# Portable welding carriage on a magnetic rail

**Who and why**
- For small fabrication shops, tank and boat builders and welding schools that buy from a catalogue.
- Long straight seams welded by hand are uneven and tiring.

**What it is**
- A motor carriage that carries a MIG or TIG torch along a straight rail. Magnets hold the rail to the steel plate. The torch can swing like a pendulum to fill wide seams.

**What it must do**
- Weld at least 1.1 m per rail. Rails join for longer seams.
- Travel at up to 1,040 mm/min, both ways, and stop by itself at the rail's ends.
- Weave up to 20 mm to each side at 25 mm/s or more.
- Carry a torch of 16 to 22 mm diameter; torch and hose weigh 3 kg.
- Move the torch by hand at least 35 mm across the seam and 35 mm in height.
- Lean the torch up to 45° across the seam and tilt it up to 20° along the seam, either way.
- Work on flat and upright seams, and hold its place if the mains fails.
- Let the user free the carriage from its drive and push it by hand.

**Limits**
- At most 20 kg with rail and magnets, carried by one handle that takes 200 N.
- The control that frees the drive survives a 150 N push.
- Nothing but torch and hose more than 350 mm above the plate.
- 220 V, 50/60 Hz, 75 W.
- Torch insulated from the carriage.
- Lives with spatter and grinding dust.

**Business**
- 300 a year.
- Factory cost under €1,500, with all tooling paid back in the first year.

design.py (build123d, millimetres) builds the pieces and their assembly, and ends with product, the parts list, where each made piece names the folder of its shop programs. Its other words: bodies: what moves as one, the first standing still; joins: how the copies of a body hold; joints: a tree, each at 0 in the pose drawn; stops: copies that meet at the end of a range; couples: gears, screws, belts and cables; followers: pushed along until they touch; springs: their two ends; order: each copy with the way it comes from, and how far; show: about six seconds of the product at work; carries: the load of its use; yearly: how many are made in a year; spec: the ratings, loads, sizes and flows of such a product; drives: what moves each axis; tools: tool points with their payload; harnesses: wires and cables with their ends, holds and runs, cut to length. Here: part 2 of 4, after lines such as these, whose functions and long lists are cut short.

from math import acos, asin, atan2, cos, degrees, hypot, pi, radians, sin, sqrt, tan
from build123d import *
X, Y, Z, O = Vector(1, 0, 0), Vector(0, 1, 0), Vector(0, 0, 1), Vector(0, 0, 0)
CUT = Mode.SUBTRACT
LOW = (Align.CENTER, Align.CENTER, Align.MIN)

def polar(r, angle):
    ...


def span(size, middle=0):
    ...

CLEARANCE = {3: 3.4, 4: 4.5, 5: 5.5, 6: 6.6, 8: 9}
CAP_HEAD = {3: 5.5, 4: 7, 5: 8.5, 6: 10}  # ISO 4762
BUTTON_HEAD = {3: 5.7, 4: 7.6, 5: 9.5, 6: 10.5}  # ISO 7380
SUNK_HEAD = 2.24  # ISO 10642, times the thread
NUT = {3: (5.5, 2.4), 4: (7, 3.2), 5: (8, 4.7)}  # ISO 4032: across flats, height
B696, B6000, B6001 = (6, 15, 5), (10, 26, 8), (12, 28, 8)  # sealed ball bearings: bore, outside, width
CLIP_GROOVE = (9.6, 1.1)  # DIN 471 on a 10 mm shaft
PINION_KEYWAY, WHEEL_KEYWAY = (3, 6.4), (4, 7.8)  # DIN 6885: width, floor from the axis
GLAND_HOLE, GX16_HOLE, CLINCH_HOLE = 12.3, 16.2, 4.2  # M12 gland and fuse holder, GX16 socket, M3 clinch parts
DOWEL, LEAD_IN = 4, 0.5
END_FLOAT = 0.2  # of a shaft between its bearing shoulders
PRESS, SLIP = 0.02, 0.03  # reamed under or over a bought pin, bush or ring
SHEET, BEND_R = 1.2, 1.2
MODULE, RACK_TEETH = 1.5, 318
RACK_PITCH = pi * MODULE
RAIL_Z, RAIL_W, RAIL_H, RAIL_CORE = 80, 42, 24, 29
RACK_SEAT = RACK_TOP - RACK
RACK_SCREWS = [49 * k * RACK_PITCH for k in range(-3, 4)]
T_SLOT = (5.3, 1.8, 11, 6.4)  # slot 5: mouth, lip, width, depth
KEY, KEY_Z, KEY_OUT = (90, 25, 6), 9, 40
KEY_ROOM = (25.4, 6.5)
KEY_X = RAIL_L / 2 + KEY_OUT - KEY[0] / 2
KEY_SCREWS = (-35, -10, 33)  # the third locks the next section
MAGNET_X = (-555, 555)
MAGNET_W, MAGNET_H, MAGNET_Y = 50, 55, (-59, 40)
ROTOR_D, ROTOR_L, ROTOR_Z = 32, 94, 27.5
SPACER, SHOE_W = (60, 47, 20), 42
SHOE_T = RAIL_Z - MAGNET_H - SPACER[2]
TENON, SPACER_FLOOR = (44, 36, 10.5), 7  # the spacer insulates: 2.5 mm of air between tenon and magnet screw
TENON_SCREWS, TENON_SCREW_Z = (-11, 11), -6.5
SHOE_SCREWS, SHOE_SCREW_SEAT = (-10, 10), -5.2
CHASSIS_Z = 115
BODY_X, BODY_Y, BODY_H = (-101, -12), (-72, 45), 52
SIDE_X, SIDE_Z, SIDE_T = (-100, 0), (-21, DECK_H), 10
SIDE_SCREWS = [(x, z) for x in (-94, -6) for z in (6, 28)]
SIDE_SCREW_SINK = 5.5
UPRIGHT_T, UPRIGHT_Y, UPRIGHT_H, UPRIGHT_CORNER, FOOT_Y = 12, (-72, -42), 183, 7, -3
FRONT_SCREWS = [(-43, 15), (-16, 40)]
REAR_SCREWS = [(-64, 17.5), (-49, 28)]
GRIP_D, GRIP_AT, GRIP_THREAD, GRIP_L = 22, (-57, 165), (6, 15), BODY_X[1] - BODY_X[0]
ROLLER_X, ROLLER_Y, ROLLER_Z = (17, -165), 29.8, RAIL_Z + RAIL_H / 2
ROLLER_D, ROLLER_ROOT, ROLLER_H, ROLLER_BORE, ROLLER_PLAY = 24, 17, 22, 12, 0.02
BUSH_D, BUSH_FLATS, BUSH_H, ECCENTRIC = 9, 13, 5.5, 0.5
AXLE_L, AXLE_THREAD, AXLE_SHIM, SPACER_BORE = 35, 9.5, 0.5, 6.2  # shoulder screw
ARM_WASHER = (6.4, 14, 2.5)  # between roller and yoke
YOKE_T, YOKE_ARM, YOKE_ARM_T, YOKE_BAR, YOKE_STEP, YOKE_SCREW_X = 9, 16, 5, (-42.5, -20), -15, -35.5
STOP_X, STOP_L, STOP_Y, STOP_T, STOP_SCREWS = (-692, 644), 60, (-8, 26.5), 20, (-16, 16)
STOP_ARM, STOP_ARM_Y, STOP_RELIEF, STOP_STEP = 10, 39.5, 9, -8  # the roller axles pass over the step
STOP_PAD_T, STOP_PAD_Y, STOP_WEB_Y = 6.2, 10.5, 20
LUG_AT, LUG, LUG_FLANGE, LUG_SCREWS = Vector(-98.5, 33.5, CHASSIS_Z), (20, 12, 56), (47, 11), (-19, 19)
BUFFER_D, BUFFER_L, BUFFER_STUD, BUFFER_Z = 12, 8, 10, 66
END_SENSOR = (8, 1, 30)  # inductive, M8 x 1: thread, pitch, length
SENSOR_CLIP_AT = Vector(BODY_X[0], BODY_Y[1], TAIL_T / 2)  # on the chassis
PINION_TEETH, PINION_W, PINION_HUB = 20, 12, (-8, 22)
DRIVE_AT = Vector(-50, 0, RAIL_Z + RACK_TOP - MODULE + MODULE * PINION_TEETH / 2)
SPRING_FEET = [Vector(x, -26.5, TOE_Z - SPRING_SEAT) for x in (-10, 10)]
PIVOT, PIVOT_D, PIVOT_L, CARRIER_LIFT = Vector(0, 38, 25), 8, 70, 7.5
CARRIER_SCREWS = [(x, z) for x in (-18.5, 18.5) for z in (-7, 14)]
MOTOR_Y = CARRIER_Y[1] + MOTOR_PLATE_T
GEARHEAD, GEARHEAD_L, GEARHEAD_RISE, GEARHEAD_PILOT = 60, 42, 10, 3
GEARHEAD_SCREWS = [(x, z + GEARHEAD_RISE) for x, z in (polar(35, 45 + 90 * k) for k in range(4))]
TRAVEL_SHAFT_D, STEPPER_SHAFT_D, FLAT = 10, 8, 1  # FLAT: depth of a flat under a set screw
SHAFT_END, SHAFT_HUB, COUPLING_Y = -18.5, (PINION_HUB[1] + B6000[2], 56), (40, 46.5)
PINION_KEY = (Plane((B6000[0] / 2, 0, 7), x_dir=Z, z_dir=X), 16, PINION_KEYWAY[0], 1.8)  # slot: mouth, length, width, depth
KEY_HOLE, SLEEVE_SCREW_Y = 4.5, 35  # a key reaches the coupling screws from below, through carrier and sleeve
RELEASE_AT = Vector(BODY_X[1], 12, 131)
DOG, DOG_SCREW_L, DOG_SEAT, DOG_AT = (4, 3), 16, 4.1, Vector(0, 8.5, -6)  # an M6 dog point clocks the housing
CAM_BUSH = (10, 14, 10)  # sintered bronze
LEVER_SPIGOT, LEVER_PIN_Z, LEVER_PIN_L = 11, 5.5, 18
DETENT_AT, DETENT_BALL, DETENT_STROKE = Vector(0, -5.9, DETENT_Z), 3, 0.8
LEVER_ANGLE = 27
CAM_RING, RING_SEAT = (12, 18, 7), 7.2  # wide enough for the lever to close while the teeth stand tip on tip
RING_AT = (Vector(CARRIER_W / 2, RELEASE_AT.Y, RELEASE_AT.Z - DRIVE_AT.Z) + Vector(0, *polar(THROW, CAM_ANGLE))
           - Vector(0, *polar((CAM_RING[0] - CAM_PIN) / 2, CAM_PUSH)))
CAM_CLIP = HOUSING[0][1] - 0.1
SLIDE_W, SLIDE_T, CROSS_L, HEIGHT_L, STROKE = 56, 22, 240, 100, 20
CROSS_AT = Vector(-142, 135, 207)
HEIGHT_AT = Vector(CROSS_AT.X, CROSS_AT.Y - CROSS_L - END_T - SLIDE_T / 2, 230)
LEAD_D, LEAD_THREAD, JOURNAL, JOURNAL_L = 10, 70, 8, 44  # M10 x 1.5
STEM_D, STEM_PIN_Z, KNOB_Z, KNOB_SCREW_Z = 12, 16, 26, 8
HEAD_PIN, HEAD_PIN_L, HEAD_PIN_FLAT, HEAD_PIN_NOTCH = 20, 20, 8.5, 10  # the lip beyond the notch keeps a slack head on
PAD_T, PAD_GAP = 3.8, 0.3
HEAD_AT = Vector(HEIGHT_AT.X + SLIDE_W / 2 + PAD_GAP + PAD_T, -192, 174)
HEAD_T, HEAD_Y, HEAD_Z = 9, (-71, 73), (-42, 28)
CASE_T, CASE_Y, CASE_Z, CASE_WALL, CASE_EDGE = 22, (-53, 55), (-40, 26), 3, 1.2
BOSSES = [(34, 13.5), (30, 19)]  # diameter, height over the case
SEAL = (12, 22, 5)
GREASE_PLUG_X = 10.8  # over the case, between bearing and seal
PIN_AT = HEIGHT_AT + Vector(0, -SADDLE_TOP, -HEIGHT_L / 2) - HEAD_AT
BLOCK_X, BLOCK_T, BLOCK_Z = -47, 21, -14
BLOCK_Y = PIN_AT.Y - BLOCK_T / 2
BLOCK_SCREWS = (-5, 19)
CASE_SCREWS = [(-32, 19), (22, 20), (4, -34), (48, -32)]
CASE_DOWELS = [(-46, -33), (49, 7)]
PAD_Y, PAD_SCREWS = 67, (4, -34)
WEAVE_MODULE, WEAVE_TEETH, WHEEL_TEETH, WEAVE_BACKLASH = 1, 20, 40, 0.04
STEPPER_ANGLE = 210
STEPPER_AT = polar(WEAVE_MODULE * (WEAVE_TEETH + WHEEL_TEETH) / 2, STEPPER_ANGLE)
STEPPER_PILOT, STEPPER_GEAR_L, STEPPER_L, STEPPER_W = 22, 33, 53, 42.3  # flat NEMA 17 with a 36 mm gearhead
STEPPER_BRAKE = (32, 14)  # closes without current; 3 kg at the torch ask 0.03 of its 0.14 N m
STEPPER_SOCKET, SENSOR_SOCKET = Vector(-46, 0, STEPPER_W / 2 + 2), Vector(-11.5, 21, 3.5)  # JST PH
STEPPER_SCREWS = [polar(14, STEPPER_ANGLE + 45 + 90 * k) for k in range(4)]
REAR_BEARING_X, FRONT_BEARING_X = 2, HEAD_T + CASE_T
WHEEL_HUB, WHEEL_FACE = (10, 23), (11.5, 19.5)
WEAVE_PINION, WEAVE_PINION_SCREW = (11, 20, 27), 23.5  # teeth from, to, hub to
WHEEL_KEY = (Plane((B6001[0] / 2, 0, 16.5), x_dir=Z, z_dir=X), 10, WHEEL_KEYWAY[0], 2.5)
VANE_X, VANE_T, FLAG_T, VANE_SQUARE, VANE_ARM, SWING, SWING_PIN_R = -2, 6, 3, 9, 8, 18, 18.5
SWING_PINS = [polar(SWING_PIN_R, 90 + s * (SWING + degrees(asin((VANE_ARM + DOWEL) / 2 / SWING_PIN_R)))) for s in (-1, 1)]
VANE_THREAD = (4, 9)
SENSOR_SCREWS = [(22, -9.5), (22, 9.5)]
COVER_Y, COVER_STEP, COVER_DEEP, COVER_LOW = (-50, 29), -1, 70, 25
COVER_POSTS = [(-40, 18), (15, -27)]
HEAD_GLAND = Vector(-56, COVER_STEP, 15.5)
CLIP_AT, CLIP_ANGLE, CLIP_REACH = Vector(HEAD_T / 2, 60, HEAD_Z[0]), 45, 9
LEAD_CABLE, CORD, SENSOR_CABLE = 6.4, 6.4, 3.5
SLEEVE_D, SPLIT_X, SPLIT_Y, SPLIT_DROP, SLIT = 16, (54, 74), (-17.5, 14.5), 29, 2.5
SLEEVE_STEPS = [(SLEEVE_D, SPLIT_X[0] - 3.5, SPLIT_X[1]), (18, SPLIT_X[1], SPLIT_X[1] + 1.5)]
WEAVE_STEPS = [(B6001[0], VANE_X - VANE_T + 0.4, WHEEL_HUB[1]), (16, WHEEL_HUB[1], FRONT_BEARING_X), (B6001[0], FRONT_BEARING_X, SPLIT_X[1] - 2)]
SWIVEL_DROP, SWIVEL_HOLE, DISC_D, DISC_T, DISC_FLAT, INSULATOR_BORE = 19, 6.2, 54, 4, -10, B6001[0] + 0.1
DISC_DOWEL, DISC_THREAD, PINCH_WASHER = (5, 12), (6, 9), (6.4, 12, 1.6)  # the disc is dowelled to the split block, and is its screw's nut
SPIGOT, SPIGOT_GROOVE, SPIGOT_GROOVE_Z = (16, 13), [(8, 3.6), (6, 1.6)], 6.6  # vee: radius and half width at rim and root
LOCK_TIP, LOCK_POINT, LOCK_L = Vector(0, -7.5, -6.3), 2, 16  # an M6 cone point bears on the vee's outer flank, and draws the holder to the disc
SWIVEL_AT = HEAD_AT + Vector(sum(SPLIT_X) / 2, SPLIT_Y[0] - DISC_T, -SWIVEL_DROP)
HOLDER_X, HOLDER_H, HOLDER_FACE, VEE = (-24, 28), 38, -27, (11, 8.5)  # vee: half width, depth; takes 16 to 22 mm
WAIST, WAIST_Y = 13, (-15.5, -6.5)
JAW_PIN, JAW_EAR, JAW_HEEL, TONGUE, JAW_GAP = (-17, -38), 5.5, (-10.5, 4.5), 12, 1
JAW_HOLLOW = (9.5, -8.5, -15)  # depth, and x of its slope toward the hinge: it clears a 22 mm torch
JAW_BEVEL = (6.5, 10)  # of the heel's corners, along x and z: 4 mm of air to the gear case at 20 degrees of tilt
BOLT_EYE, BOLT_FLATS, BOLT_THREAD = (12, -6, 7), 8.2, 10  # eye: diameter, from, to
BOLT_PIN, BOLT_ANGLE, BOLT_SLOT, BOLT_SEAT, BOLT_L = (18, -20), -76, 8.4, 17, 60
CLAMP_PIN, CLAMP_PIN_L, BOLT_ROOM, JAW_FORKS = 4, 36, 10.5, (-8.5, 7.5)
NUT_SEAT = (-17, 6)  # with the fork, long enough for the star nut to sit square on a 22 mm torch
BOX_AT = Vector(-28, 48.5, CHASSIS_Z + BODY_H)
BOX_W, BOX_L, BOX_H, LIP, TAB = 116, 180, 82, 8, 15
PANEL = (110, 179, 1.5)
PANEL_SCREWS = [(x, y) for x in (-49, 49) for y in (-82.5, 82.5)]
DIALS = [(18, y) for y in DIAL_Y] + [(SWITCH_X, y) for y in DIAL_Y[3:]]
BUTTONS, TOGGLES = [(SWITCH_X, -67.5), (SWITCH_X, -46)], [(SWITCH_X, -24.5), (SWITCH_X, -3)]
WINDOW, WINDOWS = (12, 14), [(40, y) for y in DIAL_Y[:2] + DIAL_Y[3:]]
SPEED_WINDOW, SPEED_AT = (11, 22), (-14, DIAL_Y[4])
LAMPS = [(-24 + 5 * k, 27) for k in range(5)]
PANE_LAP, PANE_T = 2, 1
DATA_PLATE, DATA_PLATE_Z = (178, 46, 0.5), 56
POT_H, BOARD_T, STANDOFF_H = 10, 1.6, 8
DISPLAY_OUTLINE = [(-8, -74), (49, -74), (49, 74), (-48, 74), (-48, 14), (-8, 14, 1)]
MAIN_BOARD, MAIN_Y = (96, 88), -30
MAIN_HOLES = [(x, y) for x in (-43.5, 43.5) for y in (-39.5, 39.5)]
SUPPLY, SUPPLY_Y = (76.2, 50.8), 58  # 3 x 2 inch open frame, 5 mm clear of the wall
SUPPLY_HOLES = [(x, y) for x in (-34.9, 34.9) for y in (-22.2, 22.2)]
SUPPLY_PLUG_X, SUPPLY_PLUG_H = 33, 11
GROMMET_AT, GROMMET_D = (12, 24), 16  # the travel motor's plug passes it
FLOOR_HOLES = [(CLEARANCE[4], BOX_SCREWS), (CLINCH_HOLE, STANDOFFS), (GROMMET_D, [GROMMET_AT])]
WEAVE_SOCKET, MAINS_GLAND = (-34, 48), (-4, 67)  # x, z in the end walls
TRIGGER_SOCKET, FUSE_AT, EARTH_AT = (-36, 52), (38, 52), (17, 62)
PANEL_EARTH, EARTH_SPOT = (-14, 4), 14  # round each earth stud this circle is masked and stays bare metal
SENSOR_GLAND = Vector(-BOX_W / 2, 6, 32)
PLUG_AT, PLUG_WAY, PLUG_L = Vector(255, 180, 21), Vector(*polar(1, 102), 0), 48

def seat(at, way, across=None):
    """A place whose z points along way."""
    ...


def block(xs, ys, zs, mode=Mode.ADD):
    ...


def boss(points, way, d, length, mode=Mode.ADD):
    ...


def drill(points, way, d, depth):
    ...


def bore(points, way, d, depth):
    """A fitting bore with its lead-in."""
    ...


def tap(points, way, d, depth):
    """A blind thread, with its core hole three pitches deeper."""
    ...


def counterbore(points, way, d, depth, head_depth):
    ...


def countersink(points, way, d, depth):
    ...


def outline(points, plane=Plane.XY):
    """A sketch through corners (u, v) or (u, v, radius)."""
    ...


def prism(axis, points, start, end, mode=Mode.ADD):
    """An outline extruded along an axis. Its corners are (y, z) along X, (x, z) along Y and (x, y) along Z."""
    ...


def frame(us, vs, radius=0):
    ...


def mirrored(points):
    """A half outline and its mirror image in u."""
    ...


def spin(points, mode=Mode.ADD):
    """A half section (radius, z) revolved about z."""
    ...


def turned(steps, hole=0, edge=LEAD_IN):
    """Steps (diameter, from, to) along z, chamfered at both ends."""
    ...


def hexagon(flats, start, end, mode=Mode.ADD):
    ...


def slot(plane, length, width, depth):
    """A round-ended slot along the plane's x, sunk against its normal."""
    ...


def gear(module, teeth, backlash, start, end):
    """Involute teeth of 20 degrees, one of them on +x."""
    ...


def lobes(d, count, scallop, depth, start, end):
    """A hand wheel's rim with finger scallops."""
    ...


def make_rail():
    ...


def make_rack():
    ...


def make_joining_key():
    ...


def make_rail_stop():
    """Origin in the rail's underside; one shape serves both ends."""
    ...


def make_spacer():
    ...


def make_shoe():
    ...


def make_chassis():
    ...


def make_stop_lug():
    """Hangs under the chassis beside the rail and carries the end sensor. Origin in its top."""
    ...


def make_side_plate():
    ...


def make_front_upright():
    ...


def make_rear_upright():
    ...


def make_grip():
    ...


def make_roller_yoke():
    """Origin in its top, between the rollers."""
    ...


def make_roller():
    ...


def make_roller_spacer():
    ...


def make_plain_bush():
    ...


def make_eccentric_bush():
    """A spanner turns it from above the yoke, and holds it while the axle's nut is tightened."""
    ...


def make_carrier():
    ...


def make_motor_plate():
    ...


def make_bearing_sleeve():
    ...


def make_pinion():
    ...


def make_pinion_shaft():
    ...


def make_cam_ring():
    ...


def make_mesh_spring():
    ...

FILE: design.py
# ---------------------------------------------------------------- oscillator

def make_head_plate():
    motor = Vector(0, *STEPPER_AT)
    with BuildPart() as plate:
        prism(X, frame(HEAD_Y, HEAD_Z, 2), 0, HEAD_T)
        chamfer(plate.faces().sort_by(Axis.X)[-1].edges(), CASE_EDGE)
        bore([X * HEAD_T], -X, B6001[1], HEAD_T - REAR_BEARING_X)
        drill([O], X, 23, HEAD_T)
        bore([motor], X, STEPPER_PILOT, HEAD_T)
        countersink([motor + Vector(HEAD_T, y, z) for y, z in STEPPER_SCREWS], -X, 3, HEAD_T)
        countersink([(HEAD_T, BLOCK_Y, z) for z in BLOCK_SCREWS], -X, 6, HEAD_T)
        countersink([(0, y, z) for y, z in CASE_SCREWS], X, 4, HEAD_T)
        drill([(0, y, z) for y, z in CASE_DOWELS + SWING_PINS], X, DOWEL - PRESS, HEAD_T)
        drill([(0, y, z) for y, z in COVER_POSTS], X, 4, HEAD_T)
        drill([(0, y, z) for y, z in SENSOR_SCREWS], X, 3, HEAD_T)
        drill([(0, PAD_Y, z) for z in PAD_SCREWS], X, CLEARANCE[3], HEAD_T)
        tap([CLIP_AT], Z, 4, 8)
    return plate.part


def make_gear_case():
    """Origin on the weave axis, in its joint face."""
    room = CASE_T - CASE_WALL
    with BuildPart() as case:
        prism(X, frame(CASE_Y, CASE_Z, 2), 0, CASE_T)
        chamfer(case.faces().sort_by(Axis.X)[-1].edges(), CASE_EDGE)
        for d, high in BOSSES:
            boss([X * CASE_T], X, d, high)
        with BuildSketch(Plane.YZ):
            Circle(WEAVE_MODULE * WHEEL_TEETH / 2 + 2.5)
            with Locations(STEPPER_AT):
                Circle(WEAVE_MODULE * WEAVE_TEETH / 2 + 3)
        extrude(amount=room, mode=CUT)
        bore([X * room], X, B6001[1], CASE_WALL + B6001[2] + END_FLOAT)
        bore([X * (CASE_T + BOSSES[-1][1])], -X, SEAL[1], BOSSES[-1][1])
        drill([X * (CASE_T + GREASE_PLUG_X)], Y, 3, BOSSES[0][0] / 2)
        tap([(0, y, z) for y, z in CASE_SCREWS], X, 4, 9)
        drill([(0, y, z) for y, z in CASE_DOWELS], X, DOWEL + SLIP, 9)
    return case.part


def make_head_block():
    with BuildPart() as part:
        prism(Y, [(0, BLOCK_Z), (0, HEAD_Z[1]), (BLOCK_X, HEAD_Z[1], 3), (BLOCK_X, BLOCK_Z, 3)], *span(BLOCK_T))
        bore([(PIN_AT.X, BLOCK_T / 2, PIN_AT.Z)], -Y, HEAD_PIN, BLOCK_T)
        drill([(PIN_AT.X, 0, PIN_AT.Z)], Z, 8, HEAD_Z[1])
        tap([(0, 0, z) for z in BLOCK_SCREWS], -X, 6, 13)
    return part.part


def make_steady_pad():
    """Stands just clear of the height slide's side; it keeps the head from swinging down while its lever is loose."""
    with BuildPart() as pad:
        prism(X, frame(span(12), (min(PAD_SCREWS) - 6, max(PAD_SCREWS) + 6), 2), -PAD_T, 0)
        drill([(0, 0, z) for z in PAD_SCREWS], -X, 3, PAD_T)
    return pad.part


def make_weave_shaft():
    d, end, _ = WEAVE_STEPS[0]
    with BuildPart() as shaft:
        turned(WEAVE_STEPS)
        slot(*WHEEL_KEY)
        with BuildSketch(Plane.XY.offset(end)):
            Circle(d)
            Rectangle(VANE_SQUARE - SLIP, VANE_SQUARE - SLIP, -STEPPER_ANGLE, mode=CUT)
        extrude(amount=VANE_X - end, mode=CUT)
        tap([(0, 0, end)], Z, *VANE_THREAD)
    return shaft.part


def make_weave_wheel():
    (a, b), (c, d) = WHEEL_HUB, WHEEL_FACE
    with BuildPart() as wheel:
        turned([(17.5, a, c), (20, c, b)], edge=0.3)
        gear(WEAVE_MODULE, WHEEL_TEETH, WEAVE_BACKLASH, c, d)
        bore([(0, 0, b)], -Z, B6001[0], b - a)
        block((0, WHEEL_KEYWAY[1]), span(WHEEL_KEYWAY[0]), WHEEL_HUB, CUT)
    return wheel.part


def make_weave_pinion():
    a, b, c = WEAVE_PINION
    with BuildPart() as pinion:
        turned([(17, a, c)])
        gear(WEAVE_MODULE, WEAVE_TEETH, WEAVE_BACKLASH, a, b)
        bore([(0, 0, a)], Z, STEPPER_SHAFT_D, c - a)
        drill([(0, 0, WEAVE_PINION_SCREW)], X, 4, 9)
    return pinion.part


def make_vane():
    """Home flag on +x, stop arm on +y."""
    with BuildPart() as vane:
        Cylinder(10, VANE_T, align=LOW)
        prism(Z, frame(span(VANE_ARM), (0, SWING_PIN_R + 2.5), 1), 0, VANE_T)
        prism(Z, [(0, 0), polar(19, 0), polar(19, -20), polar(19, -40)], 0, FLAG_T)
        block(span(VANE_SQUARE), span(VANE_SQUARE), (0, VANE_T), CUT)
    return vane.part


def cover_line(out):
    """The inner (0) or outer (SHEET) line of the oscillator's cover, from above."""
    (y0, y1), t = COVER_Y, SHEET
    deep, low, step, bulge, hollow = -COVER_DEEP - out, -COVER_LOW - out, COVER_STEP - t + out, BEND_R + out, BEND_R + t - out
    return [(0, y0 + t - out), (deep, y0 + t - out, bulge), (deep, step, bulge), (low, step, hollow), (low, y1 - t + out, bulge), (0, y1 - t + out)]


def make_head_cover():
    with BuildPart() as cover:
        prism(Z, cover_line(SHEET) + cover_line(0)[::-1], CASE_Z[0] + SHEET, CASE_Z[1] - SHEET)
        for (y, z), deep in zip(COVER_POSTS, (COVER_DEEP, COVER_LOW)):
            drill([(-deep, y, z)], -X, CLEARANCE[4], SHEET)
        drill([HEAD_GLAND], -Y, GLAND_HOLE, SHEET)
    return cover.part


def make_head_cover_cap():
    with BuildPart() as cap:
        prism(Z, cover_line(SHEET), 0, SHEET)
    return cap.part


# ---------------------------------------------------------------- torch clamp

def make_insulating_sleeve():
    with BuildPart() as sleeve:
        turned(SLEEVE_STEPS, INSULATOR_BORE, 0.3)
    return sleeve.part


def make_split_block():
    (y0, y1), wide = SPLIT_Y, SPLIT_X[1] - SPLIT_X[0]
    with BuildPart() as part:
        prism(X, [(y0, -SPLIT_DROP), (y1, -SPLIT_DROP), (y1, y1, 12), (y0, y1, 4)], *span(wide))
        bore([X * -wide / 2], X, SLEEVE_D, wide)
        block(span(wide), span(SLIT), (-SPLIT_DROP, 0), CUT)
        drill([(0, y0, -SWIVEL_DROP)], Y, SWIVEL_HOLE, y1 - y0)
        drill([(DISC_DOWEL[0], y0, DISC_DOWEL[1] - SWIVEL_DROP)], Y, DOWEL - PRESS, 8)
    return part.part


def make_swivel_disc():
    """Cut back on the side of the gear case; the holder turns on its spigot."""
    vee = [(r, SPIGOT_GROOVE_Z + half) for r, half in SPIGOT_GROOVE] + [(r, SPIGOT_GROOVE_Z - half) for r, half in reversed(SPIGOT_GROOVE)]
    with BuildPart() as disc:
        turned([(DISC_D, -DISC_T, 0), (SPIGOT[0] - 0.05, 0, SPIGOT[1])])
        spin(vee, CUT)
        block((-DISC_D, DISC_FLAT), span(DISC_D), (-DISC_T, 0), CUT)
        tap([Z * -DISC_T], Z, *DISC_THREAD)
        drill([(*DISC_DOWEL, 0)], -Z, DOWEL + SLIP, DISC_T)
    return disc.part


def make_torch_holder():
    (vee, deep), (x0, x1), face = VEE, HOLDER_X, HOLDER_FACE
    side, tip = JAW_PIN[0] + JAW_EAR, JAW_PIN[1] - JAW_EAR
    with BuildPart() as holder:
        prism(Z, [(x1, 0), (x0, 0), (x0, face), (-vee, face), (0, face + deep, 4.5), (vee, face), (x1, face, 2)], *span(HOLDER_H))
        for s in (-1, 1):
            prism(Z, frame(span(30, s * (WAIST + 15)), WAIST_Y, 4.4), *span(HOLDER_H), CUT)
        prism(Z, [(x0, face), (-vee / 2, face + deep / 2), (side, face + deep * (1 + side / vee), 4.5), (side, tip, 5.4), (x0, tip, 5.4)], *span(TONGUE))
        slot(Plane((x1, face, 0), x_dir=Y, z_dir=X), 36, BOLT_SLOT, x1 - BOLT_ROOM)
        drill([(*p, -HOLDER_H / 2) for p in (JAW_PIN, BOLT_PIN)], Z, CLAMP_PIN - PRESS, HOLDER_H)
        bore([O], -Y, SPIGOT[0], SPIGOT[1] + 0.5)
        drill([Y * LOCK_TIP.Y], -Z, 6, HOLDER_H / 2)
    return holder.part


BOLT_WAY = Vector(*polar(1, BOLT_ANGLE), 0)


def make_torch_jaw():
    (vee, deep), (hollow, foot, brow), face, (px, py) = VEE, JAW_HOLLOW, HOLDER_FACE - JAW_GAP, JAW_PIN
    root, tip = (tuple(Vector(*BOLT_PIN) + BOLT_WAY * BOLT_SEAT + Z.cross(BOLT_WAY) * along)[:2] for along in NUT_SEAT)
    with BuildPart() as jaw:
        prism(Z, [(tip[0], face), (vee, face), (vee * (1 - hollow / deep), face - hollow, 6), (foot, face - hollow, 6), (brow, py + JAW_HEEL[1]),
                  (px + JAW_HEEL[0], py + JAW_HEEL[1]), (px - 5, py - 8, 5), (-2, py - 9, 8), (*root, 8), tip], *span(HOLDER_H))
        block((px - 12, JAW_FORKS[0]), (0, -50), span(TONGUE + 0.2), CUT)
        block((JAW_FORKS[1], 35), (0, -50), span(BOLT_SLOT), CUT)
        drill([(px, py, -HOLDER_H / 2)], Z, CLAMP_PIN + 0.1, HOLDER_H)
        (wide, high), heel, top = JAW_BEVEL, px + JAW_HEEL[0], HOLDER_H / 2
        for s in (-1, 1):
            prism(Y, [(heel - wide, s * (top - 2 * high)), (heel + 2 * wide, s * (top + high)), (heel - wide, s * (top + high))], -50, -30, CUT)
    return jaw.part


def make_swing_bolt():
    d, start, end = BOLT_EYE
    with BuildPart() as bolt:
        spin([(0, start), (d / 2 - 2.5, start), (d / 2, start + 2.5), (d / 2, end - 2), (4, end), (4, BOLT_L - 0.8), (3.2, BOLT_L), (0, BOLT_L)])
        for s in (-1, 1):
            block(span(d), (s * BOLT_FLATS / 2, s * d), (start, end), CUT)
        drill([Y * -d / 2], Y, CLAMP_PIN + 0.1, d)
    return bolt.part


# ---------------------------------------------------------------- control box

def make_box_shell():
    """Floor, long walls and the lips that carry the panel."""
    w, h, t = BOX_W / 2, BOX_H, SHEET
    with BuildPart() as shell:
        prism(Y, frame((-w, w), (0, h), BEND_R + t), *span(BOX_L))
        prism(Y, frame((t - w, w - t), (t, h - t), BEND_R), *span(BOX_L), CUT)
        block(span(BOX_W - 2 * TAB), span(BOX_L), (h - t, h), CUT)
        block(span(BOX_W - 2 * LIP), span(BOX_L - 2 * TAB), (h - t, h), CUT)
        drill([(x, y, h) for x, y in PANEL_SCREWS], -Z, CLINCH_HOLE, t)
        drill([SENSOR_GLAND], X, GLAND_HOLE, t)
        for d, points in FLOOR_HOLES:
            drill([(x, y, 0) for x, y in points], Z, d, t)
    return shell.part


def make_box_end(holes):
    with BuildPart() as wall:
        prism(Y, frame(span(BOX_W - 2 * SHEET), (SHEET, BOX_H - SHEET), BEND_R + 0.2), 0, SHEET)
        block(span(BOX_W - 2 * TAB - 0.4), (0, SHEET), (BOX_H - SHEET, BOX_H))
        for (x, z), d in holes:
            drill([(x, 0, z)], Y, d, SHEET)
    return wall.part


def make_socket_wall():
    return make_box_end([(WEAVE_SOCKET, GX16_HOLE)])


def make_mains_wall():
    return make_box_end([(TRIGGER_SOCKET, GX16_HOLE), (MAINS_GLAND, GLAND_HOLE), (FUSE_AT, GLAND_HOLE), (EARTH_AT, 4)])


def make_panel():
    with BuildPart() as panel:
        with BuildSketch():
            RectangleRounded(*PANEL[:2], 2)
            for d, points in ((7.3, DIALS), (12.2, BUTTONS + TOGGLES), (3, LAMPS), (CLEARANCE[3], PANEL_SCREWS), (4, [PANEL_EARTH])):
                with Locations(*points):
                    Circle(d / 2, mode=CUT)
            for size, points in ((WINDOW, WINDOWS), (SPEED_WINDOW, [SPEED_AT])):
                with Locations(*points):
                    RectangleRounded(*size, 0.8, mode=CUT)
        extrude(amount=PANEL[2])
    return panel.part


def make_pane(window):
    with BuildPart() as pane:
        prism(Z, frame(*[span(size + 2 * PANE_LAP) for size in window], 1), 0, PANE_T)
    return pane.part


def make_short_pane():
    return make_pane(WINDOW)


def make_long_pane():
    return make_pane(SPEED_WINDOW)


def make_data_plate():
    with BuildPart() as plate:
        prism(Z, frame(span(DATA_PLATE[0]), span(DATA_PLATE[1]), 1.5), 0, DATA_PLATE[2])
    return plate.part


def make_main_board():
    with BuildPart() as board:
        Box(*MAIN_BOARD, BOARD_T, align=LOW)
        drill([(x, y, 0) for x, y in MAIN_HOLES], Z, 3.2, BOARD_T)
    return board.part


def make_display_board():
    with BuildPart() as board:
        prism(Z, DISPLAY_OUTLINE, 0, BOARD_T)
        with BuildSketch():  # slots for the potentiometers' lugs
            with Locations(*[(lug, y) for x, y in DIALS for lug in span(9.6, x)]):
                SlotOverall(1.8, 1.1, 90)
        extrude(amount=BOARD_T, mode=CUT)
    return board.part


# ---------------------------------------------------------------- standard parts

def make_cap_screw(d, length):
    with BuildPart() as screw:
        turned([(d, -length, 0), (CAP_HEAD[d], 0, d)], edge=0.1 * d)
        hexagon(0.8 * d, 0.45 * d, d, CUT)
    return screw.part


def make_button_screw(d, length):
    r = BUTTON_HEAD[d] / 2
    with BuildPart() as screw:
        spin([(0, -length), (0.4 * d, -length), (d / 2, 0.1 * d - length), (d / 2, 0), (r, 0), (r, 0.08 * d),
              (0.75 * r, 0.42 * d, 0.6 * d), (0.38 * d, 0.55 * d), (0, 0.55 * d)])
        hexagon(0.62 * d, 0.2 * d, d, CUT)
    return screw.part


def make_sunk_screw(d, length):
    r = SUNK_HEAD * d / 2
    with BuildPart() as screw:
        spin([(0, -length), (0.4 * d, -length), (d / 2, 0.1 * d - length), (d / 2, d / 2 - r), (r, 0), (0, 0)])
        hexagon(0.62 * d, -0.45 * d, 0, CUT)
    return screw.part


def make_set_screw(d, length):
    with BuildPart() as screw:
        turned([(d, -length, 0)], edge=0.11 * d)
        hexagon(d / 2, -0.4 * length, 0, CUT)
    return screw.part


def make_dog_screw():
    """ISO 4028; origin at its tip."""
    with BuildPart() as screw:
        turned([(DOG[0], 0, DOG[1]), (6, DOG[1], DOG_SCREW_L)], edge=0.3)
        hexagon(3, DOG_SCREW_L - 3.5, DOG_SCREW_L, CUT)
    return screw.part


def make_cone_screw():
    """ISO 4027; origin at its tip."""
    with BuildPart() as screw:
        spin([(0, 0), (LOCK_POINT / 2, 0), (3, 3 - LOCK_POINT / 2), (3, LOCK_L - 0.6), (2.4, LOCK_L), (0, LOCK_L)])
        hexagon(3, LOCK_L - 3.5, LOCK_L, CUT)
    return screw.part


def make_shoulder_screw():
    with BuildPart() as screw:
        turned([(10, -4.5, 0), (B696[0], 0, AXLE_L), (5, AXLE_L, AXLE_L + AXLE_THREAD)])
        hexagon(3, -4.5, -2, CUT)
    return screw.part


def make_dowel(d, length):
    with BuildPart() as pin:
        turned([(d, 0, length)], edge=0.08 * d)
    return pin.part


def make_pull_dowel():
    with BuildPart() as pin:
        turned([(PIVOT_D, 0, PIVOT_L)])
        tap([O], Z, 5, 8)
    return pin.part


def make_ring(hole, d, high):
    with BuildPart() as ring:
        turned([(d, 0, high)], hole, 0)
    return ring.part


def make_nut(d, flats, high):
    with BuildPart() as nut:
        hexagon(flats, 0, high)
        spin([(d / 2, 0), (flats / 2, 0), (flats / 2 + high, high / 2), (flats / 2, high), (d / 2, high)], Mode.INTERSECT)
    return nut.part


def make_lock_nut():
    flats, high = NUT[5]
    with BuildPart() as nut:
        hexagon(flats, 0, high)
        spin([(0, high), (3.75, high), (3.2, high + 1.5), (0, high + 1.5)])
        drill([O], Z, 5, high + 1.5)
    return nut.part


def make_inner_ring(hole, d, wide):
    return make_ring(hole, hole + 0.32 * (d - hole), wide)


def make_outer_ring(hole, d, wide):
    return make_ring(hole + 0.32 * (d - hole) + 0.2, d, wide)


def make_circlip():
    with BuildPart() as clip:
        Cylinder(6.6, 1, align=LOW)
        prism(Z, frame(span(8), (-8, 0), 1.5), 0, 1)
        drill([O], Z, CLIP_GROOVE[0], 1)
        block(span(1.6), (-9, 0), (0, 1), CUT)
        drill([(x, -6.3, 0) for x in (-2.3, 2.3)], Z, 1.5, 1)
    return clip.part


def make_key(length, wide):
    with BuildPart() as key:
        with BuildSketch():
            SlotOverall(length, wide)
        extrude(amount=wide)
    return key.part


def make_t_nut():
    with BuildPart() as nut:
        prism(X, mirrored([(5, 0), (5, 2.5), (4, 3.7)]), *span(12))
        drill([O], Z, 5, 4)
    return nut.part


def make_clinch_nut():
    with BuildPart() as nut:
        turned([(CLINCH_HOLE, -0.9, 0), (6.3, 0, 1.5)], 3, 0)
    return nut.part


def make_post(length):
    with BuildPart() as post:
        hexagon(7, 0, length)
        boss([O], -Z, 4, 7)
        drill([Z * length], -Z, 4, 9)
    return post.part


def make_plunger():
    """Origin at the ball's centre."""
    with BuildPart() as plunger:
        turned([(5, -0.6, 11.4)], edge=0.4)
        drill([Z * -0.6], Z, DETENT_BALL + 0.06, 3.2)
        block(span(6), span(0.8), (10, 12), CUT)
    return plunger.part


def make_plunger_ball():
    with BuildPart() as ball:
        Sphere(DETENT_BALL / 2)
    return ball.part


def make_grommet():
    with BuildPart() as grommet:
        turned([(GROMMET_D + 4, -2, 0), (GROMMET_D, 0, SHEET), (GROMMET_D + 4, SHEET, SHEET + 2)], GROMMET_D - 4)
    return grommet.part


def make_gland(cable, ribs=()):
    with BuildPart() as gland:
        turned([(12, -6, 0), (11.6, 0, 7), (13.5, 7, 17)], edge=1)
        hexagon(14, 0, 4)
        hexagon(14, 7, min(ribs, default=14) - 1)
        for z in ribs:
            boss([Z * z], Z, 15, 1)
        drill([Z * -6], Z, 8.5, 14)
        drill([O], Z, cable, 17)
    return gland.part


def make_buffer():
    with BuildPart() as buffer:
        turned([(4, -BUFFER_STUD, 0), (BUFFER_D, 0, BUFFER_L)])
    return buffer.part


def make_cable_clip(cable):
    """The cable runs along x, CLIP_REACH to the side of the screw."""
    eye = [(-4.5, CLIP_REACH, cable / 2 + 1)]
    with BuildPart() as clip:
        block(span(9), (-5, CLIP_REACH), (0, 2))
        boss(eye, X, cable + 2, 9)
        drill(eye, X, cable, 9)
        drill([O], Z, CLEARANCE[4], 2)
    return clip.part


def make_lead_clip():
    eye = [(-3, 0, MOTOR_LEADS / 2 + 1)]
    with BuildPart() as clip:
        block(span(13), span(13), (0, 0.8))
        boss(eye, X, MOTOR_LEADS + 1.6, 6)
        drill(eye, X, MOTOR_LEADS, 6)
    return clip.part


# ---------------------------------------------------------------- bought units

MAGNET_L = MAGNET_Y[1] - MAGNET_Y[0]


def make_magnet_yoke():
    """Origin on the rotor's axis, in the front face."""
    top = MAGNET_H - ROTOR_Z
    with BuildPart() as yoke:
        prism(Z, mirrored([(2, 6 - ROTOR_Z), (15, -ROTOR_Z), (MAGNET_W / 2, -ROTOR_Z, 1), (MAGNET_W / 2, top, 2.5)]), -MAGNET_L, 0)
        drill([O], -Z, ROTOR_D, ROTOR_L)
        drill([Z * -2.5], Y, 3, top - 3)
        drill([(0, top, MAGNET_Y[0])], -Y, 8, 10)
    return yoke.part


def make_magnet_rotor():
    with BuildPart() as rotor:
        turned([(ROTOR_D - 0.2, 0.2 - ROTOR_L, -5)])
        block(span(ROTOR_D), span(6), (-10, 0), CUT)
    return rotor.part


def make_magnet_knob():
    with BuildPart() as knob:
        turned([(ROTOR_D - 0.4, -5, -0.1), (23.6, -0.1, 4)], edge=0)
        with BuildSketch(Plane.XY.offset(-5)):  # a quarter turn's room for the stop pin
            Polygon((-1.5, -1.5), (20, -1.5), (20, 20), (-1.5, 20), align=None)
            Circle(12, mode=CUT)
        extrude(amount=5, mode=CUT)
        block(span(22), span(6), (-9.5, -5))
        prism(Y, [(-11, 4), (-11, 15, 2), (-5, 15, 2), (17, 8, 2), (17, 4)], *span(7))
    return knob.part


def make_magnet_face():
    with BuildPart() as face:
        prism(Z, frame(span(MAGNET_W - 1), span(MAGNET_H - 2, 0.5), 2.5), 0, 1)
        drill([O], Z, 24, 1)
    return face.part


MOTOR_LEAD, MOTOR_LEADS, LEAD_CLIP_Y = Vector(26, MOTOR_Y + 76, GEARHEAD_RISE), 4.3, 34


def make_travel_motor():
    """Gearhead, motor, spring brake and encoder, one behind the other."""
    middle, y = Z * GEARHEAD_RISE, GEARHEAD_L
    with BuildPart() as motor:
        prism(Y, frame(span(GEARHEAD), span(GEARHEAD, GEARHEAD_RISE), 4), 0, GEARHEAD_L)
        for d, length in ((52, 60), (46, 16), (38, 10)):
            boss([middle + Y * y], Y, d, length)
            y += length
        boss([O], -Y, B6000[1] - 0.04, GEARHEAD_PILOT)
        drill([Y * -GEARHEAD_PILOT], Y, TRAVEL_SHAFT_D + 0.06, 20)
        drill([Y * 8], Y, TRAVEL_SHAFT_D + 4.2, 4.2)
        drill([(x, 0, z) for x, z in GEARHEAD_SCREWS], Y, CLEARANCE[4], GEARHEAD_L)
    return motor.part


def make_output_shaft(d, length):
    with BuildPart() as shaft:
        turned([(d, -16, -12.1), (d + 4, -12.1, -8.1), (d, -8.1, length)])
        block((d / 2 - FLAT, d), span(d), (8, length), CUT)
    return shaft.part


def make_stepper():
    w, c = STEPPER_W / 2, 4.5
    with BuildPart() as motor:
        boss([O], -X, 36, STEPPER_GEAR_L)
        prism(X, mirrored([(w - c, -w), (w, c - w), (w, w - c), (w - c, w)]), -STEPPER_L, -STEPPER_GEAR_L)
        boss([O], X, STEPPER_PILOT - 0.04, 2)
        boss([X * -STEPPER_L], -X, *STEPPER_BRAKE)
        block(span(6, STEPPER_SOCKET.X), span(16), (w, STEPPER_SOCKET.Z))
        drill([X * 2], -X, STEPPER_SHAFT_D + 0.06, 19)
        drill([X * -8], -X, STEPPER_SHAFT_D + 4.2, 4.2)
        drill([(0, y, z) for y, z in STEPPER_SCREWS], -X, 3, 8)
    return motor.part


def make_home_sensor():
    y = SENSOR_SCREWS[0][0]
    with BuildPart() as sensor:
        prism(X, frame(span(7, y), span(26), 3), -3, 0)
        block((-14, 0), (13, y + 3.5), span(7))
        block(span(5, VANE_X - VANE_T + FLAG_T / 2), (12, y - 1), span(8), CUT)
        drill([(0, *at) for at in SENSOR_SCREWS], -X, 3.2, 3)
    return sensor.part


def make_end_sensor():
    """Origin in its sensing face."""
    with BuildPart() as sensor:
        turned([(END_SENSOR[0], 0, END_SENSOR[2])])
    return sensor.part


def make_slide_knob():
    with BuildPart() as knob:
        lobes(50, 7, 9, 2.8, 16, 28)
        fillet(knob.edges().group_by(Axis.Z)[-1], 1.5)
        spin([(0, 0), (12, 0), (14, 12), (20, 16), (0, 16)])
        drill([Z * 28], -Z, 22, 4)
        drill([O], Z, JOURNAL, JOURNAL_L - KNOB_Z + 1)
        drill([Z * KNOB_SCREW_Z], X, 5, 15)
    return knob.part


def make_star_nut():
    with BuildPart() as knob:
        lobes(42, 6, 5.5, 5, 6, 19)
        turned([(15, 0, 6)], edge=0)
        drill([O], Z, 8, 19)
    return knob.part


def lever_body(length, hub, high, rise):
    """An adjustable lever; the arm points along x."""
    sections = []
    for x, z, wide, thick in ((0, 0.8 * high, 0.58, 0.5), (0.3 * length, 0.8 * high + 0.35 * rise, 0.54, 0.42), (length, 0.8 * high + rise, 0.62, 0.32)):
        sections.append(outline(frame(span(wide * hub), span(thick * hub), 0.1 * hub), Plane((x, 0, z), x_dir=Y, z_dir=X)))
    loft(sections)
    spin([(0, 0), (0.4 * hub, 0), (0.4 * hub, 0.28 * high), (hub / 2, 0.28 * high), (hub / 2, 0.58 * high), (0.36 * hub, high, 1.5), (0, high)])
    drill([Z * high], -Z, 5, 10)
    drill([Z * high], Z, BUTTON_HEAD[5] + 0.5, rise)


def make_release_lever():
    way = Vector(*polar(1, 90 - LEVER_ANGLE), 0)
    with BuildPart() as lever:
        lever_body(*RELEASE_LEVER)
        drill([O], Z, CAM_BUSH[0], LEVER_SPIGOT + 1)
        drill([Z * LEVER_PIN_Z - way * LEVER_PIN_L], way, DOWEL, 2 * LEVER_PIN_L)
    return lever.part


def make_head_lever():
    with BuildPart() as lever:
        lever_body(*HEAD_LEVER)
        turned([(8, -HEAD_STUD, 1)], edge=0.7)
    return lever.part


RELEASE_LEVER, HEAD_LEVER, HEAD_STUD = (92, 23, 40, 18), (56, 18, 27, 21), 16


def make_potentiometer():
    with BuildPart() as pot:
        block(span(9.5), span(11), (-POT_H, 0))
        turned([(7, 0, 5), (6, 5, 18)], edge=0)
    return pot.part


def make_dial():
    with BuildPart() as dial:
        spin([(3, 0), (6.5, 0), (6.5, 2), (5.8, 3), (5.2, 19.5, 1), (0, 19.5), (0, 14.5), (3, 14.5)])
        block((1, 7), span(0.8), (19, 20), CUT)
    return dial.part


def make_button():
    with BuildPart() as button:
        spin([(0, -15), (6, -15), (6, 0), (8.75, 0), (8.75, 4.5, 1.5), (6.6, 4.5), (6.6, 2), (0, 2)])
        for x in (-3, 3):
            block(span(0.5, x), span(2.5), (-20, -15))
    return button.part


def make_button_cap():
    with BuildPart() as cap:
        spin([(0, 2), (6.5, 2), (6.5, 8, 3), (0, 8)])
    return cap.part


TOGGLE_TABS, TOGGLE_DEPTH = [(x, y) for x in (-9.5, 9.5) for y in (-5, 5)], 28
CENTRE_OFF_TABS = [(x, 0) for x in (-9.5, 0, 9.5)]


def make_toggle(tabs):
    with BuildPart() as toggle:
        block(span(29), span(18), (-20, 0))
        turned([(12, 0, 9), (4, 9, 25)], edge=0)
        for x, y in tabs:
            block(span(0.8, x), span(5, y), (-TOGGLE_DEPTH, -20))
    return toggle.part


def make_toggle_boot():
    with BuildPart() as boot:
        spin([(6, 0), (7.8, 0), (7.5, 6, 2), (4, 10, 4), (3.6, 24, 3), (0, 24), (0, 21), (2, 21), (2, 5), (6, 5)])
    return boot.part


def make_socket():
    """GX16; the wall's inner face lies on z = 0."""
    with BuildPart() as socket:
        turned([(15, -7.5, -2.5), (19, -2.5, 0), (16, 0, 11.5)], edge=0.4)
        drill([Z], Z, 13.2, 11)
    return socket.part


def make_lead_plug():
    with BuildPart() as plug:
        turned([(19, 5, 14), (15, 14, 18)])
        drill([O], Z, 16, 11.5)
        boss([Z], Z, 12.9, 11)
        boss([(0, 7, 16)], Y, 3.5, 2)  # the screw that holds its insert
    return plug.part


PLUG_BOOT_L = 50


def make_plug_boot():
    with BuildPart() as boot:
        spin([(0, 18), (8.5, 18, 1), (8.5, 34, 4), (6, 40), (6, 43), (5, 43.5), (5.5, 46), (4.5, PLUG_BOOT_L), (0, PLUG_BOOT_L)])
    return boot.part


def make_dust_cap():
    """It stands open on its strap; the ring lies under the socket's nut."""
    with BuildPart() as cap:
        boss([O], Y, 22, 1.2)
        drill([O], Y, GX16_HOLE, 1.2)
        prism(X, [(0, 10), (0, 15, 2), (16, 19), (16, 17.8), (1.2, 14, 1), (1.2, 10)], *span(4))
        boss([(-5, 24, 23)], X, 24, 8)
        prism(X, [(30, 31), (35, 38, 1), (38, 35, 1), (32, 28)], 1, 3)
        drill([(-5, 24, 23)], X, 16, 6)
    return cap.part


FUSE_TABS, FUSE_DEPTH = 7, 30  # pitch, and how far they reach


def make_fuse_holder():
    with BuildPart() as holder:
        turned([(10, -24, -10), (12, -10, 0), (15, 0, 3), (12, 3, 9)])
        for x in span(FUSE_TABS):
            block(span(0.8, x), span(4.8), (-FUSE_DEPTH, -24))
    return holder.part


def make_power_supply():
    with BuildPart() as supply:
        Box(*SUPPLY, BOARD_T, align=LOW)
        block((-15, 8), (-13, 13), (BOARD_T, 22))  # transformer
        for y in (-21, 21):
            block(span(48), span(3, y), (BOARD_T, 24))  # heat sinks
        boss([(18, 4, BOARD_T)], Z, 16, 21)
        boss([(-21.5, y, BOARD_T) for y in (-11, 0, 11)], Z, 10, 16)
        for s, wide in ((1, 12), (-1, 16)):  # mains inlet JST VH 3, 24 V outlet JST VH 4
            block(span(8.5, s * SUPPLY_PLUG_X), span(wide), (BOARD_T, SUPPLY_PLUG_H))
        drill([(x, y, 0) for x, y in SUPPLY_HOLES], Z, 3.4, BOARD_T)
    return supply.part

def make_mains_plug():
    with BuildPart() as plug:
        spin([(0, 3), (19.5, 3), (19.5, 0), (PLUG_AT.Z, 0, 1), (PLUG_AT.Z, 6, 6), (15, 24, 40), (13, PLUG_L, 5), (0, PLUG_L)])
        drill([Z * 3], Z, 3, 9)
    return plug.part


def make_plug_insert():
    with BuildPart() as insert:
        turned([(39, -2, 3)])
        counterbore([Z * -2], Z, 3, 5, 2)
        with Locations(Z * -10):
            with PolarLocations(9, 3, 90):
                Box(1.6, 6.4, 18)
    return insert.part


# ---------------------------------------------------------------- places

RAIL, CHASSIS, DRIVE, HEAD, SWIVEL, BOX = Pos(Z=RAIL_Z), Pos(Z=CHASSIS_Z), Pos(DRIVE_AT), Pos(HEAD_AT), Pos(SWIVEL_AT), Pos(BOX_AT)
MAGNETS = [seat((x, MAGNET_Y[0], ROTOR_Z), -Y, X) for x in MAGNET_X]
SPACERS = [Pos(x, 0, MAGNET_H) for x in MAGNET_X]
SHOES = [place * Pos(Z=SPACER[2]) for place in SPACERS]
YOKES = [Pos(x, 0, CHASSIS_Z) * Rot(Z=turn) for x, turn in zip(ROLLER_X, (0, 180))]
ROLLERS = [Pos(x - ECCENTRIC * (y < 0), y, ROLLER_Z) for x in ROLLER_X for y in (-ROLLER_Y, ROLLER_Y)]
ROLLER_BEARINGS = [place * Pos(Z=z) for place in ROLLERS for z in (-ROLLER_H / 2, ROLLER_H / 2 - B696[2])]
BUSHES = [place * Pos(Z=CHASSIS_Z - YOKE_T + YOKE_ARM_T - ROLLER_Z) for place in ROLLERS]
RAIL_STOPS = [RAIL * Pos(x) for x in STOP_X]
SENSOR = seat((LUG_AT.X, LUG_AT.Y - LUG[1] / 2, BUFFER_Z), Y, X)
SENSOR_CLIP = CHASSIS * seat(SENSOR_CLIP_AT, Y, -Z)
PINION_R = MODULE * PINION_TEETH / 2
MESH = (round(DRIVE_AT.X / RACK_PITCH) * RACK_PITCH - DRIVE_AT.X) / PINION_R
SPINDLE = seat(DRIVE_AT, Y, (sin(MESH), 0, -cos(MESH)))
PINION_BEARINGS = [SPINDLE * Pos(Z=z) for z in (PINION_HUB[0] - B6000[2], PINION_HUB[1])]
MOTOR = DRIVE * Pos(Y=MOTOR_Y)
LEAD_CLIP = MOTOR * seat((GEARHEAD / 2, LEAD_CLIP_Y, GEARHEAD_RISE), X, Y)
RELEASE = seat(RELEASE_AT, X, Y)
DETENT = RELEASE * seat(DETENT_AT, -Y)
CROSS, HEIGHT = seat(CROSS_AT, Y, Z), seat(HEIGHT_AT, Z, -X)
SLIDES = [CROSS, HEIGHT]
SADDLES = [CROSS * Pos(Z=-CROSS_L / 2), HEIGHT * Pos(Z=-HEIGHT_L / 2)]
ADAPTER = Pos(CROSS_AT - Y * CROSS_L)
WEAVE = seat(HEAD_AT, X, Y)
WHEEL = WEAVE * Rot(Z=STEPPER_ANGLE)
STEPPER = HEAD * Pos(0, *STEPPER_AT)
STEPPER_SHAFT = WEAVE * Pos(*STEPPER_AT) * Rot(Z=STEPPER_ANGLE + 180 / WEAVE_TEETH)
HEAD_LOCK = HEAD * Pos(PIN_AT.X, BLOCK_Y, PIN_AT.Z + HEAD_PIN_FLAT + HEAD_STUD) * Rot(Z=161)
CLIP = HEAD * seat(CLIP_AT, -Z, (*polar(1, CLIP_ANGLE), 0))
BOLT = SWIVEL * seat((*BOLT_PIN, 0), BOLT_WAY, Z)
PINCH = SWIVEL * seat(Y * (DISC_T + SPLIT_Y[1] - SPLIT_Y[0]), Y)
LID = BOX * Pos(Z=BOX_H)
FACE = LID * Pos(Z=PANEL[2])
near_wall = lambda at, out=0: BOX * seat((at[0], -BOX_L / 2 - out, at[1]), -Y, X)
far_wall = lambda at, out=0: BOX * seat((at[0], BOX_L / 2 + out, at[1]), Y, X)
REAR_WALL = BOX * seat(SENSOR_GLAND, -X, Y)
PLUG = seat(PLUG_AT, PLUG_WAY)
RING_T, LOCK_WASHER = 0.8, (4.3, 8, 0.5)  # an earth ring lies between toothed washers, the first of them on bare metal
EARTH_STACK = RING_T + LOCK_WASHER[2]
EARTH_SEATS = [place * Pos(Z=-LOCK_WASHER[2]) for place in (far_wall(EARTH_AT, -SHEET), LID * Pos(*PANEL_EARTH))]
EARTH_LUGS = [EARTH_SEATS[0], EARTH_SEATS[0] * Pos(Z=-EARTH_STACK - NUT[4][1]), EARTH_SEATS[1]]
EARTH_NUTS = [place * Pos(Z=-EARTH_STACK) for place in EARTH_LUGS]

if __name__ == "__main__":
    assembly = Compound(children=[
        RAIL * make_rail(),  # Rail-1
        RAIL * Pos(Z=RACK_SEAT) * make_rack(),  # Rack-1
        *[RAIL * seat((x, 0, KEY_Z + KEY_ROOM[1]), -Z) * make_cap_screw(4, 10) for x in RACK_SCREWS],  # Rack screw
        RAIL * Pos(KEY_X, 0, KEY_Z) * make_joining_key(),  # Joining key-1
        *[RAIL * seat((KEY_X + x, 0, KEY_Z + (KEY_ROOM[1] - KEY[2]) * (x < 0)), -Z) * make_set_screw(5, 6) for x in KEY_SCREWS],  # Key screw
        *[place * make_rail_stop() for place in RAIL_STOPS],  # Rail stop
        *[place * seat((x, 0, -STOP_PAD_T), -Z) * make_sunk_screw(5, 12) for place in RAIL_STOPS for x in STOP_SCREWS],  # Stop screw
        *[seat((x + s * STOP_ARM / 2, LUG_AT.Y, BUFFER_Z), s * X) * make_buffer() for x, s in zip(STOP_X, (1, -1))],  # Buffer
        *[place * make_shoe() for place in SHOES],  # Shoe
        *[place * Pos(x, 0, SHOE_T + T_SLOT[1]) * make_t_nut() for place in SHOES for x in SHOE_SCREWS],  # T-nut
        *[place * Pos(x, 0, T_SLOT[1]) * make_t_nut() for place in RAIL_STOPS for x in STOP_SCREWS],  # T-nut
        *[place * seat((x, 0, SHOE_SCREW_SEAT), -Z) * make_cap_screw(5, 16) for place in SHOES for x in SHOE_SCREWS],  # Shoe screw
        *[place * make_spacer() for place in SPACERS],  # Spacer
        *[place * seat((s * SPACER[0] / 2, y, TENON_SCREW_Z), s * X) * make_button_screw(4, 16) for place in SHOES for s in (-1, 1) for y in TENON_SCREWS],  # Tenon screw
        *[place * Pos(Z=SPACER_FLOOR) * make_sunk_screw(8, 16) for place in SPACERS],  # Magnet screw
        *[place * make_magnet_yoke() for place in MAGNETS],  # Magnet yoke
        *[place * make_magnet_rotor() for place in MAGNETS],  # Magnet rotor
        *[place * make_magnet_knob() for place in MAGNETS],  # Magnet knob
        *[place * make_magnet_face() for place in MAGNETS],  # Magnet face
        *[place * seat((0, 12.5, -2.5), Y) * make_dowel(3, 12) for place in MAGNETS],  # Magnet stop

        CHASSIS * make_chassis(),  # Chassis-1
        Pos(LUG_AT) * make_stop_lug(),  # Stop lug-1
        *[seat(LUG_AT + Vector(x, 0, -LUG_FLANGE[1]), -Z) * make_cap_screw(5, 20) for x in LUG_SCREWS],  # Lug screw
        SENSOR * make_end_sensor(),  # End sensor-1
        SENSOR * Pos(Z=LUG[1]) * make_nut(8, 13, 4),  # Sensor nut-1
        SENSOR_CLIP * make_cable_clip(SENSOR_CABLE),  # Sensor clip-1
        SENSOR_CLIP * Pos(Z=2) * make_button_screw(4, 8),  # Clip screw-2
        CHASSIS * Pos(Y=BODY_Y[0]) * make_side_plate(),  # Side plate-1
        *[CHASSIS * seat((x, BODY_Y[0] - SIDE_T + SIDE_SCREW_SINK, z), -Y) * make_cap_screw(5, 16) for x, z in SIDE_SCREWS],  # Side screw
        CHASSIS * Pos(BODY_X[1]) * make_front_upright(),  # Front upright-1
        CHASSIS * Pos(BODY_X[0] - UPRIGHT_T) * make_rear_upright(),  # Rear upright-1
        *[CHASSIS * seat((BODY_X[1] + UPRIGHT_T, y, z), X) * make_button_screw(5, 20) for y, z in FRONT_SCREWS],  # Upright screw
        *[CHASSIS * seat((BODY_X[0] - UPRIGHT_T, y, z), -X) * make_button_screw(5, 20) for y, z in REAR_SCREWS],  # Upright screw
        CHASSIS * seat((BODY_X[0], *GRIP_AT), X) * make_grip(),  # Grip-1
        *[CHASSIS * seat((x + s * UPRIGHT_T, *GRIP_AT), s * X) * make_button_screw(6, 25) for x, s in zip(BODY_X, (-1, 1))],  # Grip screw
        *[place * make_roller_yoke() for place in YOKES],  # Roller yoke
        *[place * seat((YOKE_SCREW_X, y, -YOKE_T), -Z) * make_sunk_screw(5, 20) for place in YOKES for y in (-ROLLER_Y, ROLLER_Y)],  # Yoke screw
        *[place * make_roller() for place in ROLLERS],  # Roller
        *[place * make_inner_ring(*B696) for place in ROLLER_BEARINGS],  # Roller bearing inner
        *[place * make_outer_ring(*B696) for place in ROLLER_BEARINGS],  # Roller bearing outer
        *[place * make_roller_spacer() for place in ROLLERS],  # Roller spacer
        *[place * Pos(Z=-ROLLER_H / 2 - AXLE_SHIM) * make_shoulder_screw() for place in ROLLERS],  # Roller axle
        *[place * Pos(Z=z) * make_ring(6.1, 8.5, AXLE_SHIM) for z in (-ROLLER_H / 2 - AXLE_SHIM, ROLLER_H / 2) for place in ROLLERS],  # Axle shim
        *[place * Pos(Z=ROLLER_H / 2 + AXLE_SHIM) * make_ring(*ARM_WASHER) for place in ROLLERS],  # Arm washer
        *[place * Pos(ECCENTRIC) * make_eccentric_bush() for place in BUSHES[::2]],  # Eccentric bush
        *[place * make_plain_bush() for place in BUSHES[1::2]],  # Plain bush
        *[place * Pos(Z=BUSH_H) * make_ring(5.3, 10, 1) for place in BUSHES],  # Roller washer
        *[place * Pos(Z=BUSH_H + 1) * make_lock_nut() for place in BUSHES],  # Roller nut

        DRIVE * make_carrier(),  # Carrier-1
        DRIVE * seat(RING_AT - X * RING_SEAT, X) * make_cam_ring(),  # Cam ring-1
        *[DRIVE * Pos(foot) * make_mesh_spring() for foot in SPRING_FEET],  # Mesh spring
        seat((BODY_X[1] - 2, PIVOT.Y, DRIVE_AT.Z + PIVOT.Z), -X) * make_pull_dowel(),  # Carrier pivot-1
        MOTOR * make_motor_plate(),  # Motor plate-1
        *[MOTOR * seat((x, 0, z), Y) * make_sunk_screw(5, 20) for x, z in CARRIER_SCREWS],  # Carrier screw
        SPINDLE * make_pinion(),  # Pinion-1
        SPINDLE * make_pinion_shaft(),  # Pinion shaft-1
        SPINDLE * Location(PINION_KEY[0]) * Pos(Z=-PINION_KEY[3]) * make_key(*PINION_KEY[1:3]),  # Pinion key-1
        *[place * make_inner_ring(*B6000) for place in PINION_BEARINGS],  # Pinion bearing inner
        *[place * make_outer_ring(*B6000) for place in PINION_BEARINGS],  # Pinion bearing outer
        *[place * Pos(Z=-1) * make_circlip() for place in (PINION_BEARINGS[0], RELEASE * Pos(Z=CAM_CLIP))],  # Circlip
        DRIVE * seat(Y * SHAFT_HUB[0], Y, -Z) * make_bearing_sleeve(),  # Bearing sleeve-1
        DRIVE * seat((B6000[1] / 2 + 10, SLEEVE_SCREW_Y, 0), X) * make_set_screw(4, 10),  # Sleeve screw-1
        *[SPINDLE * seat((TRAVEL_SHAFT_D / 2 - FLAT + 6, 0, y), X) * make_set_screw(5, 6) for y in COUPLING_Y],  # Coupling screw
        MOTOR * make_travel_motor(),  # Travel motor-1
        SPINDLE * seat(Z * MOTOR_Y, -Z, X) * make_output_shaft(TRAVEL_SHAFT_D, 25),  # Travel motor shaft-1
        *[MOTOR * seat((x, GEARHEAD_L, z), Y) * make_cap_screw(4, 50) for x, z in GEARHEAD_SCREWS],  # Gearhead screw
        LEAD_CLIP * make_lead_clip(),  # Lead clip-1
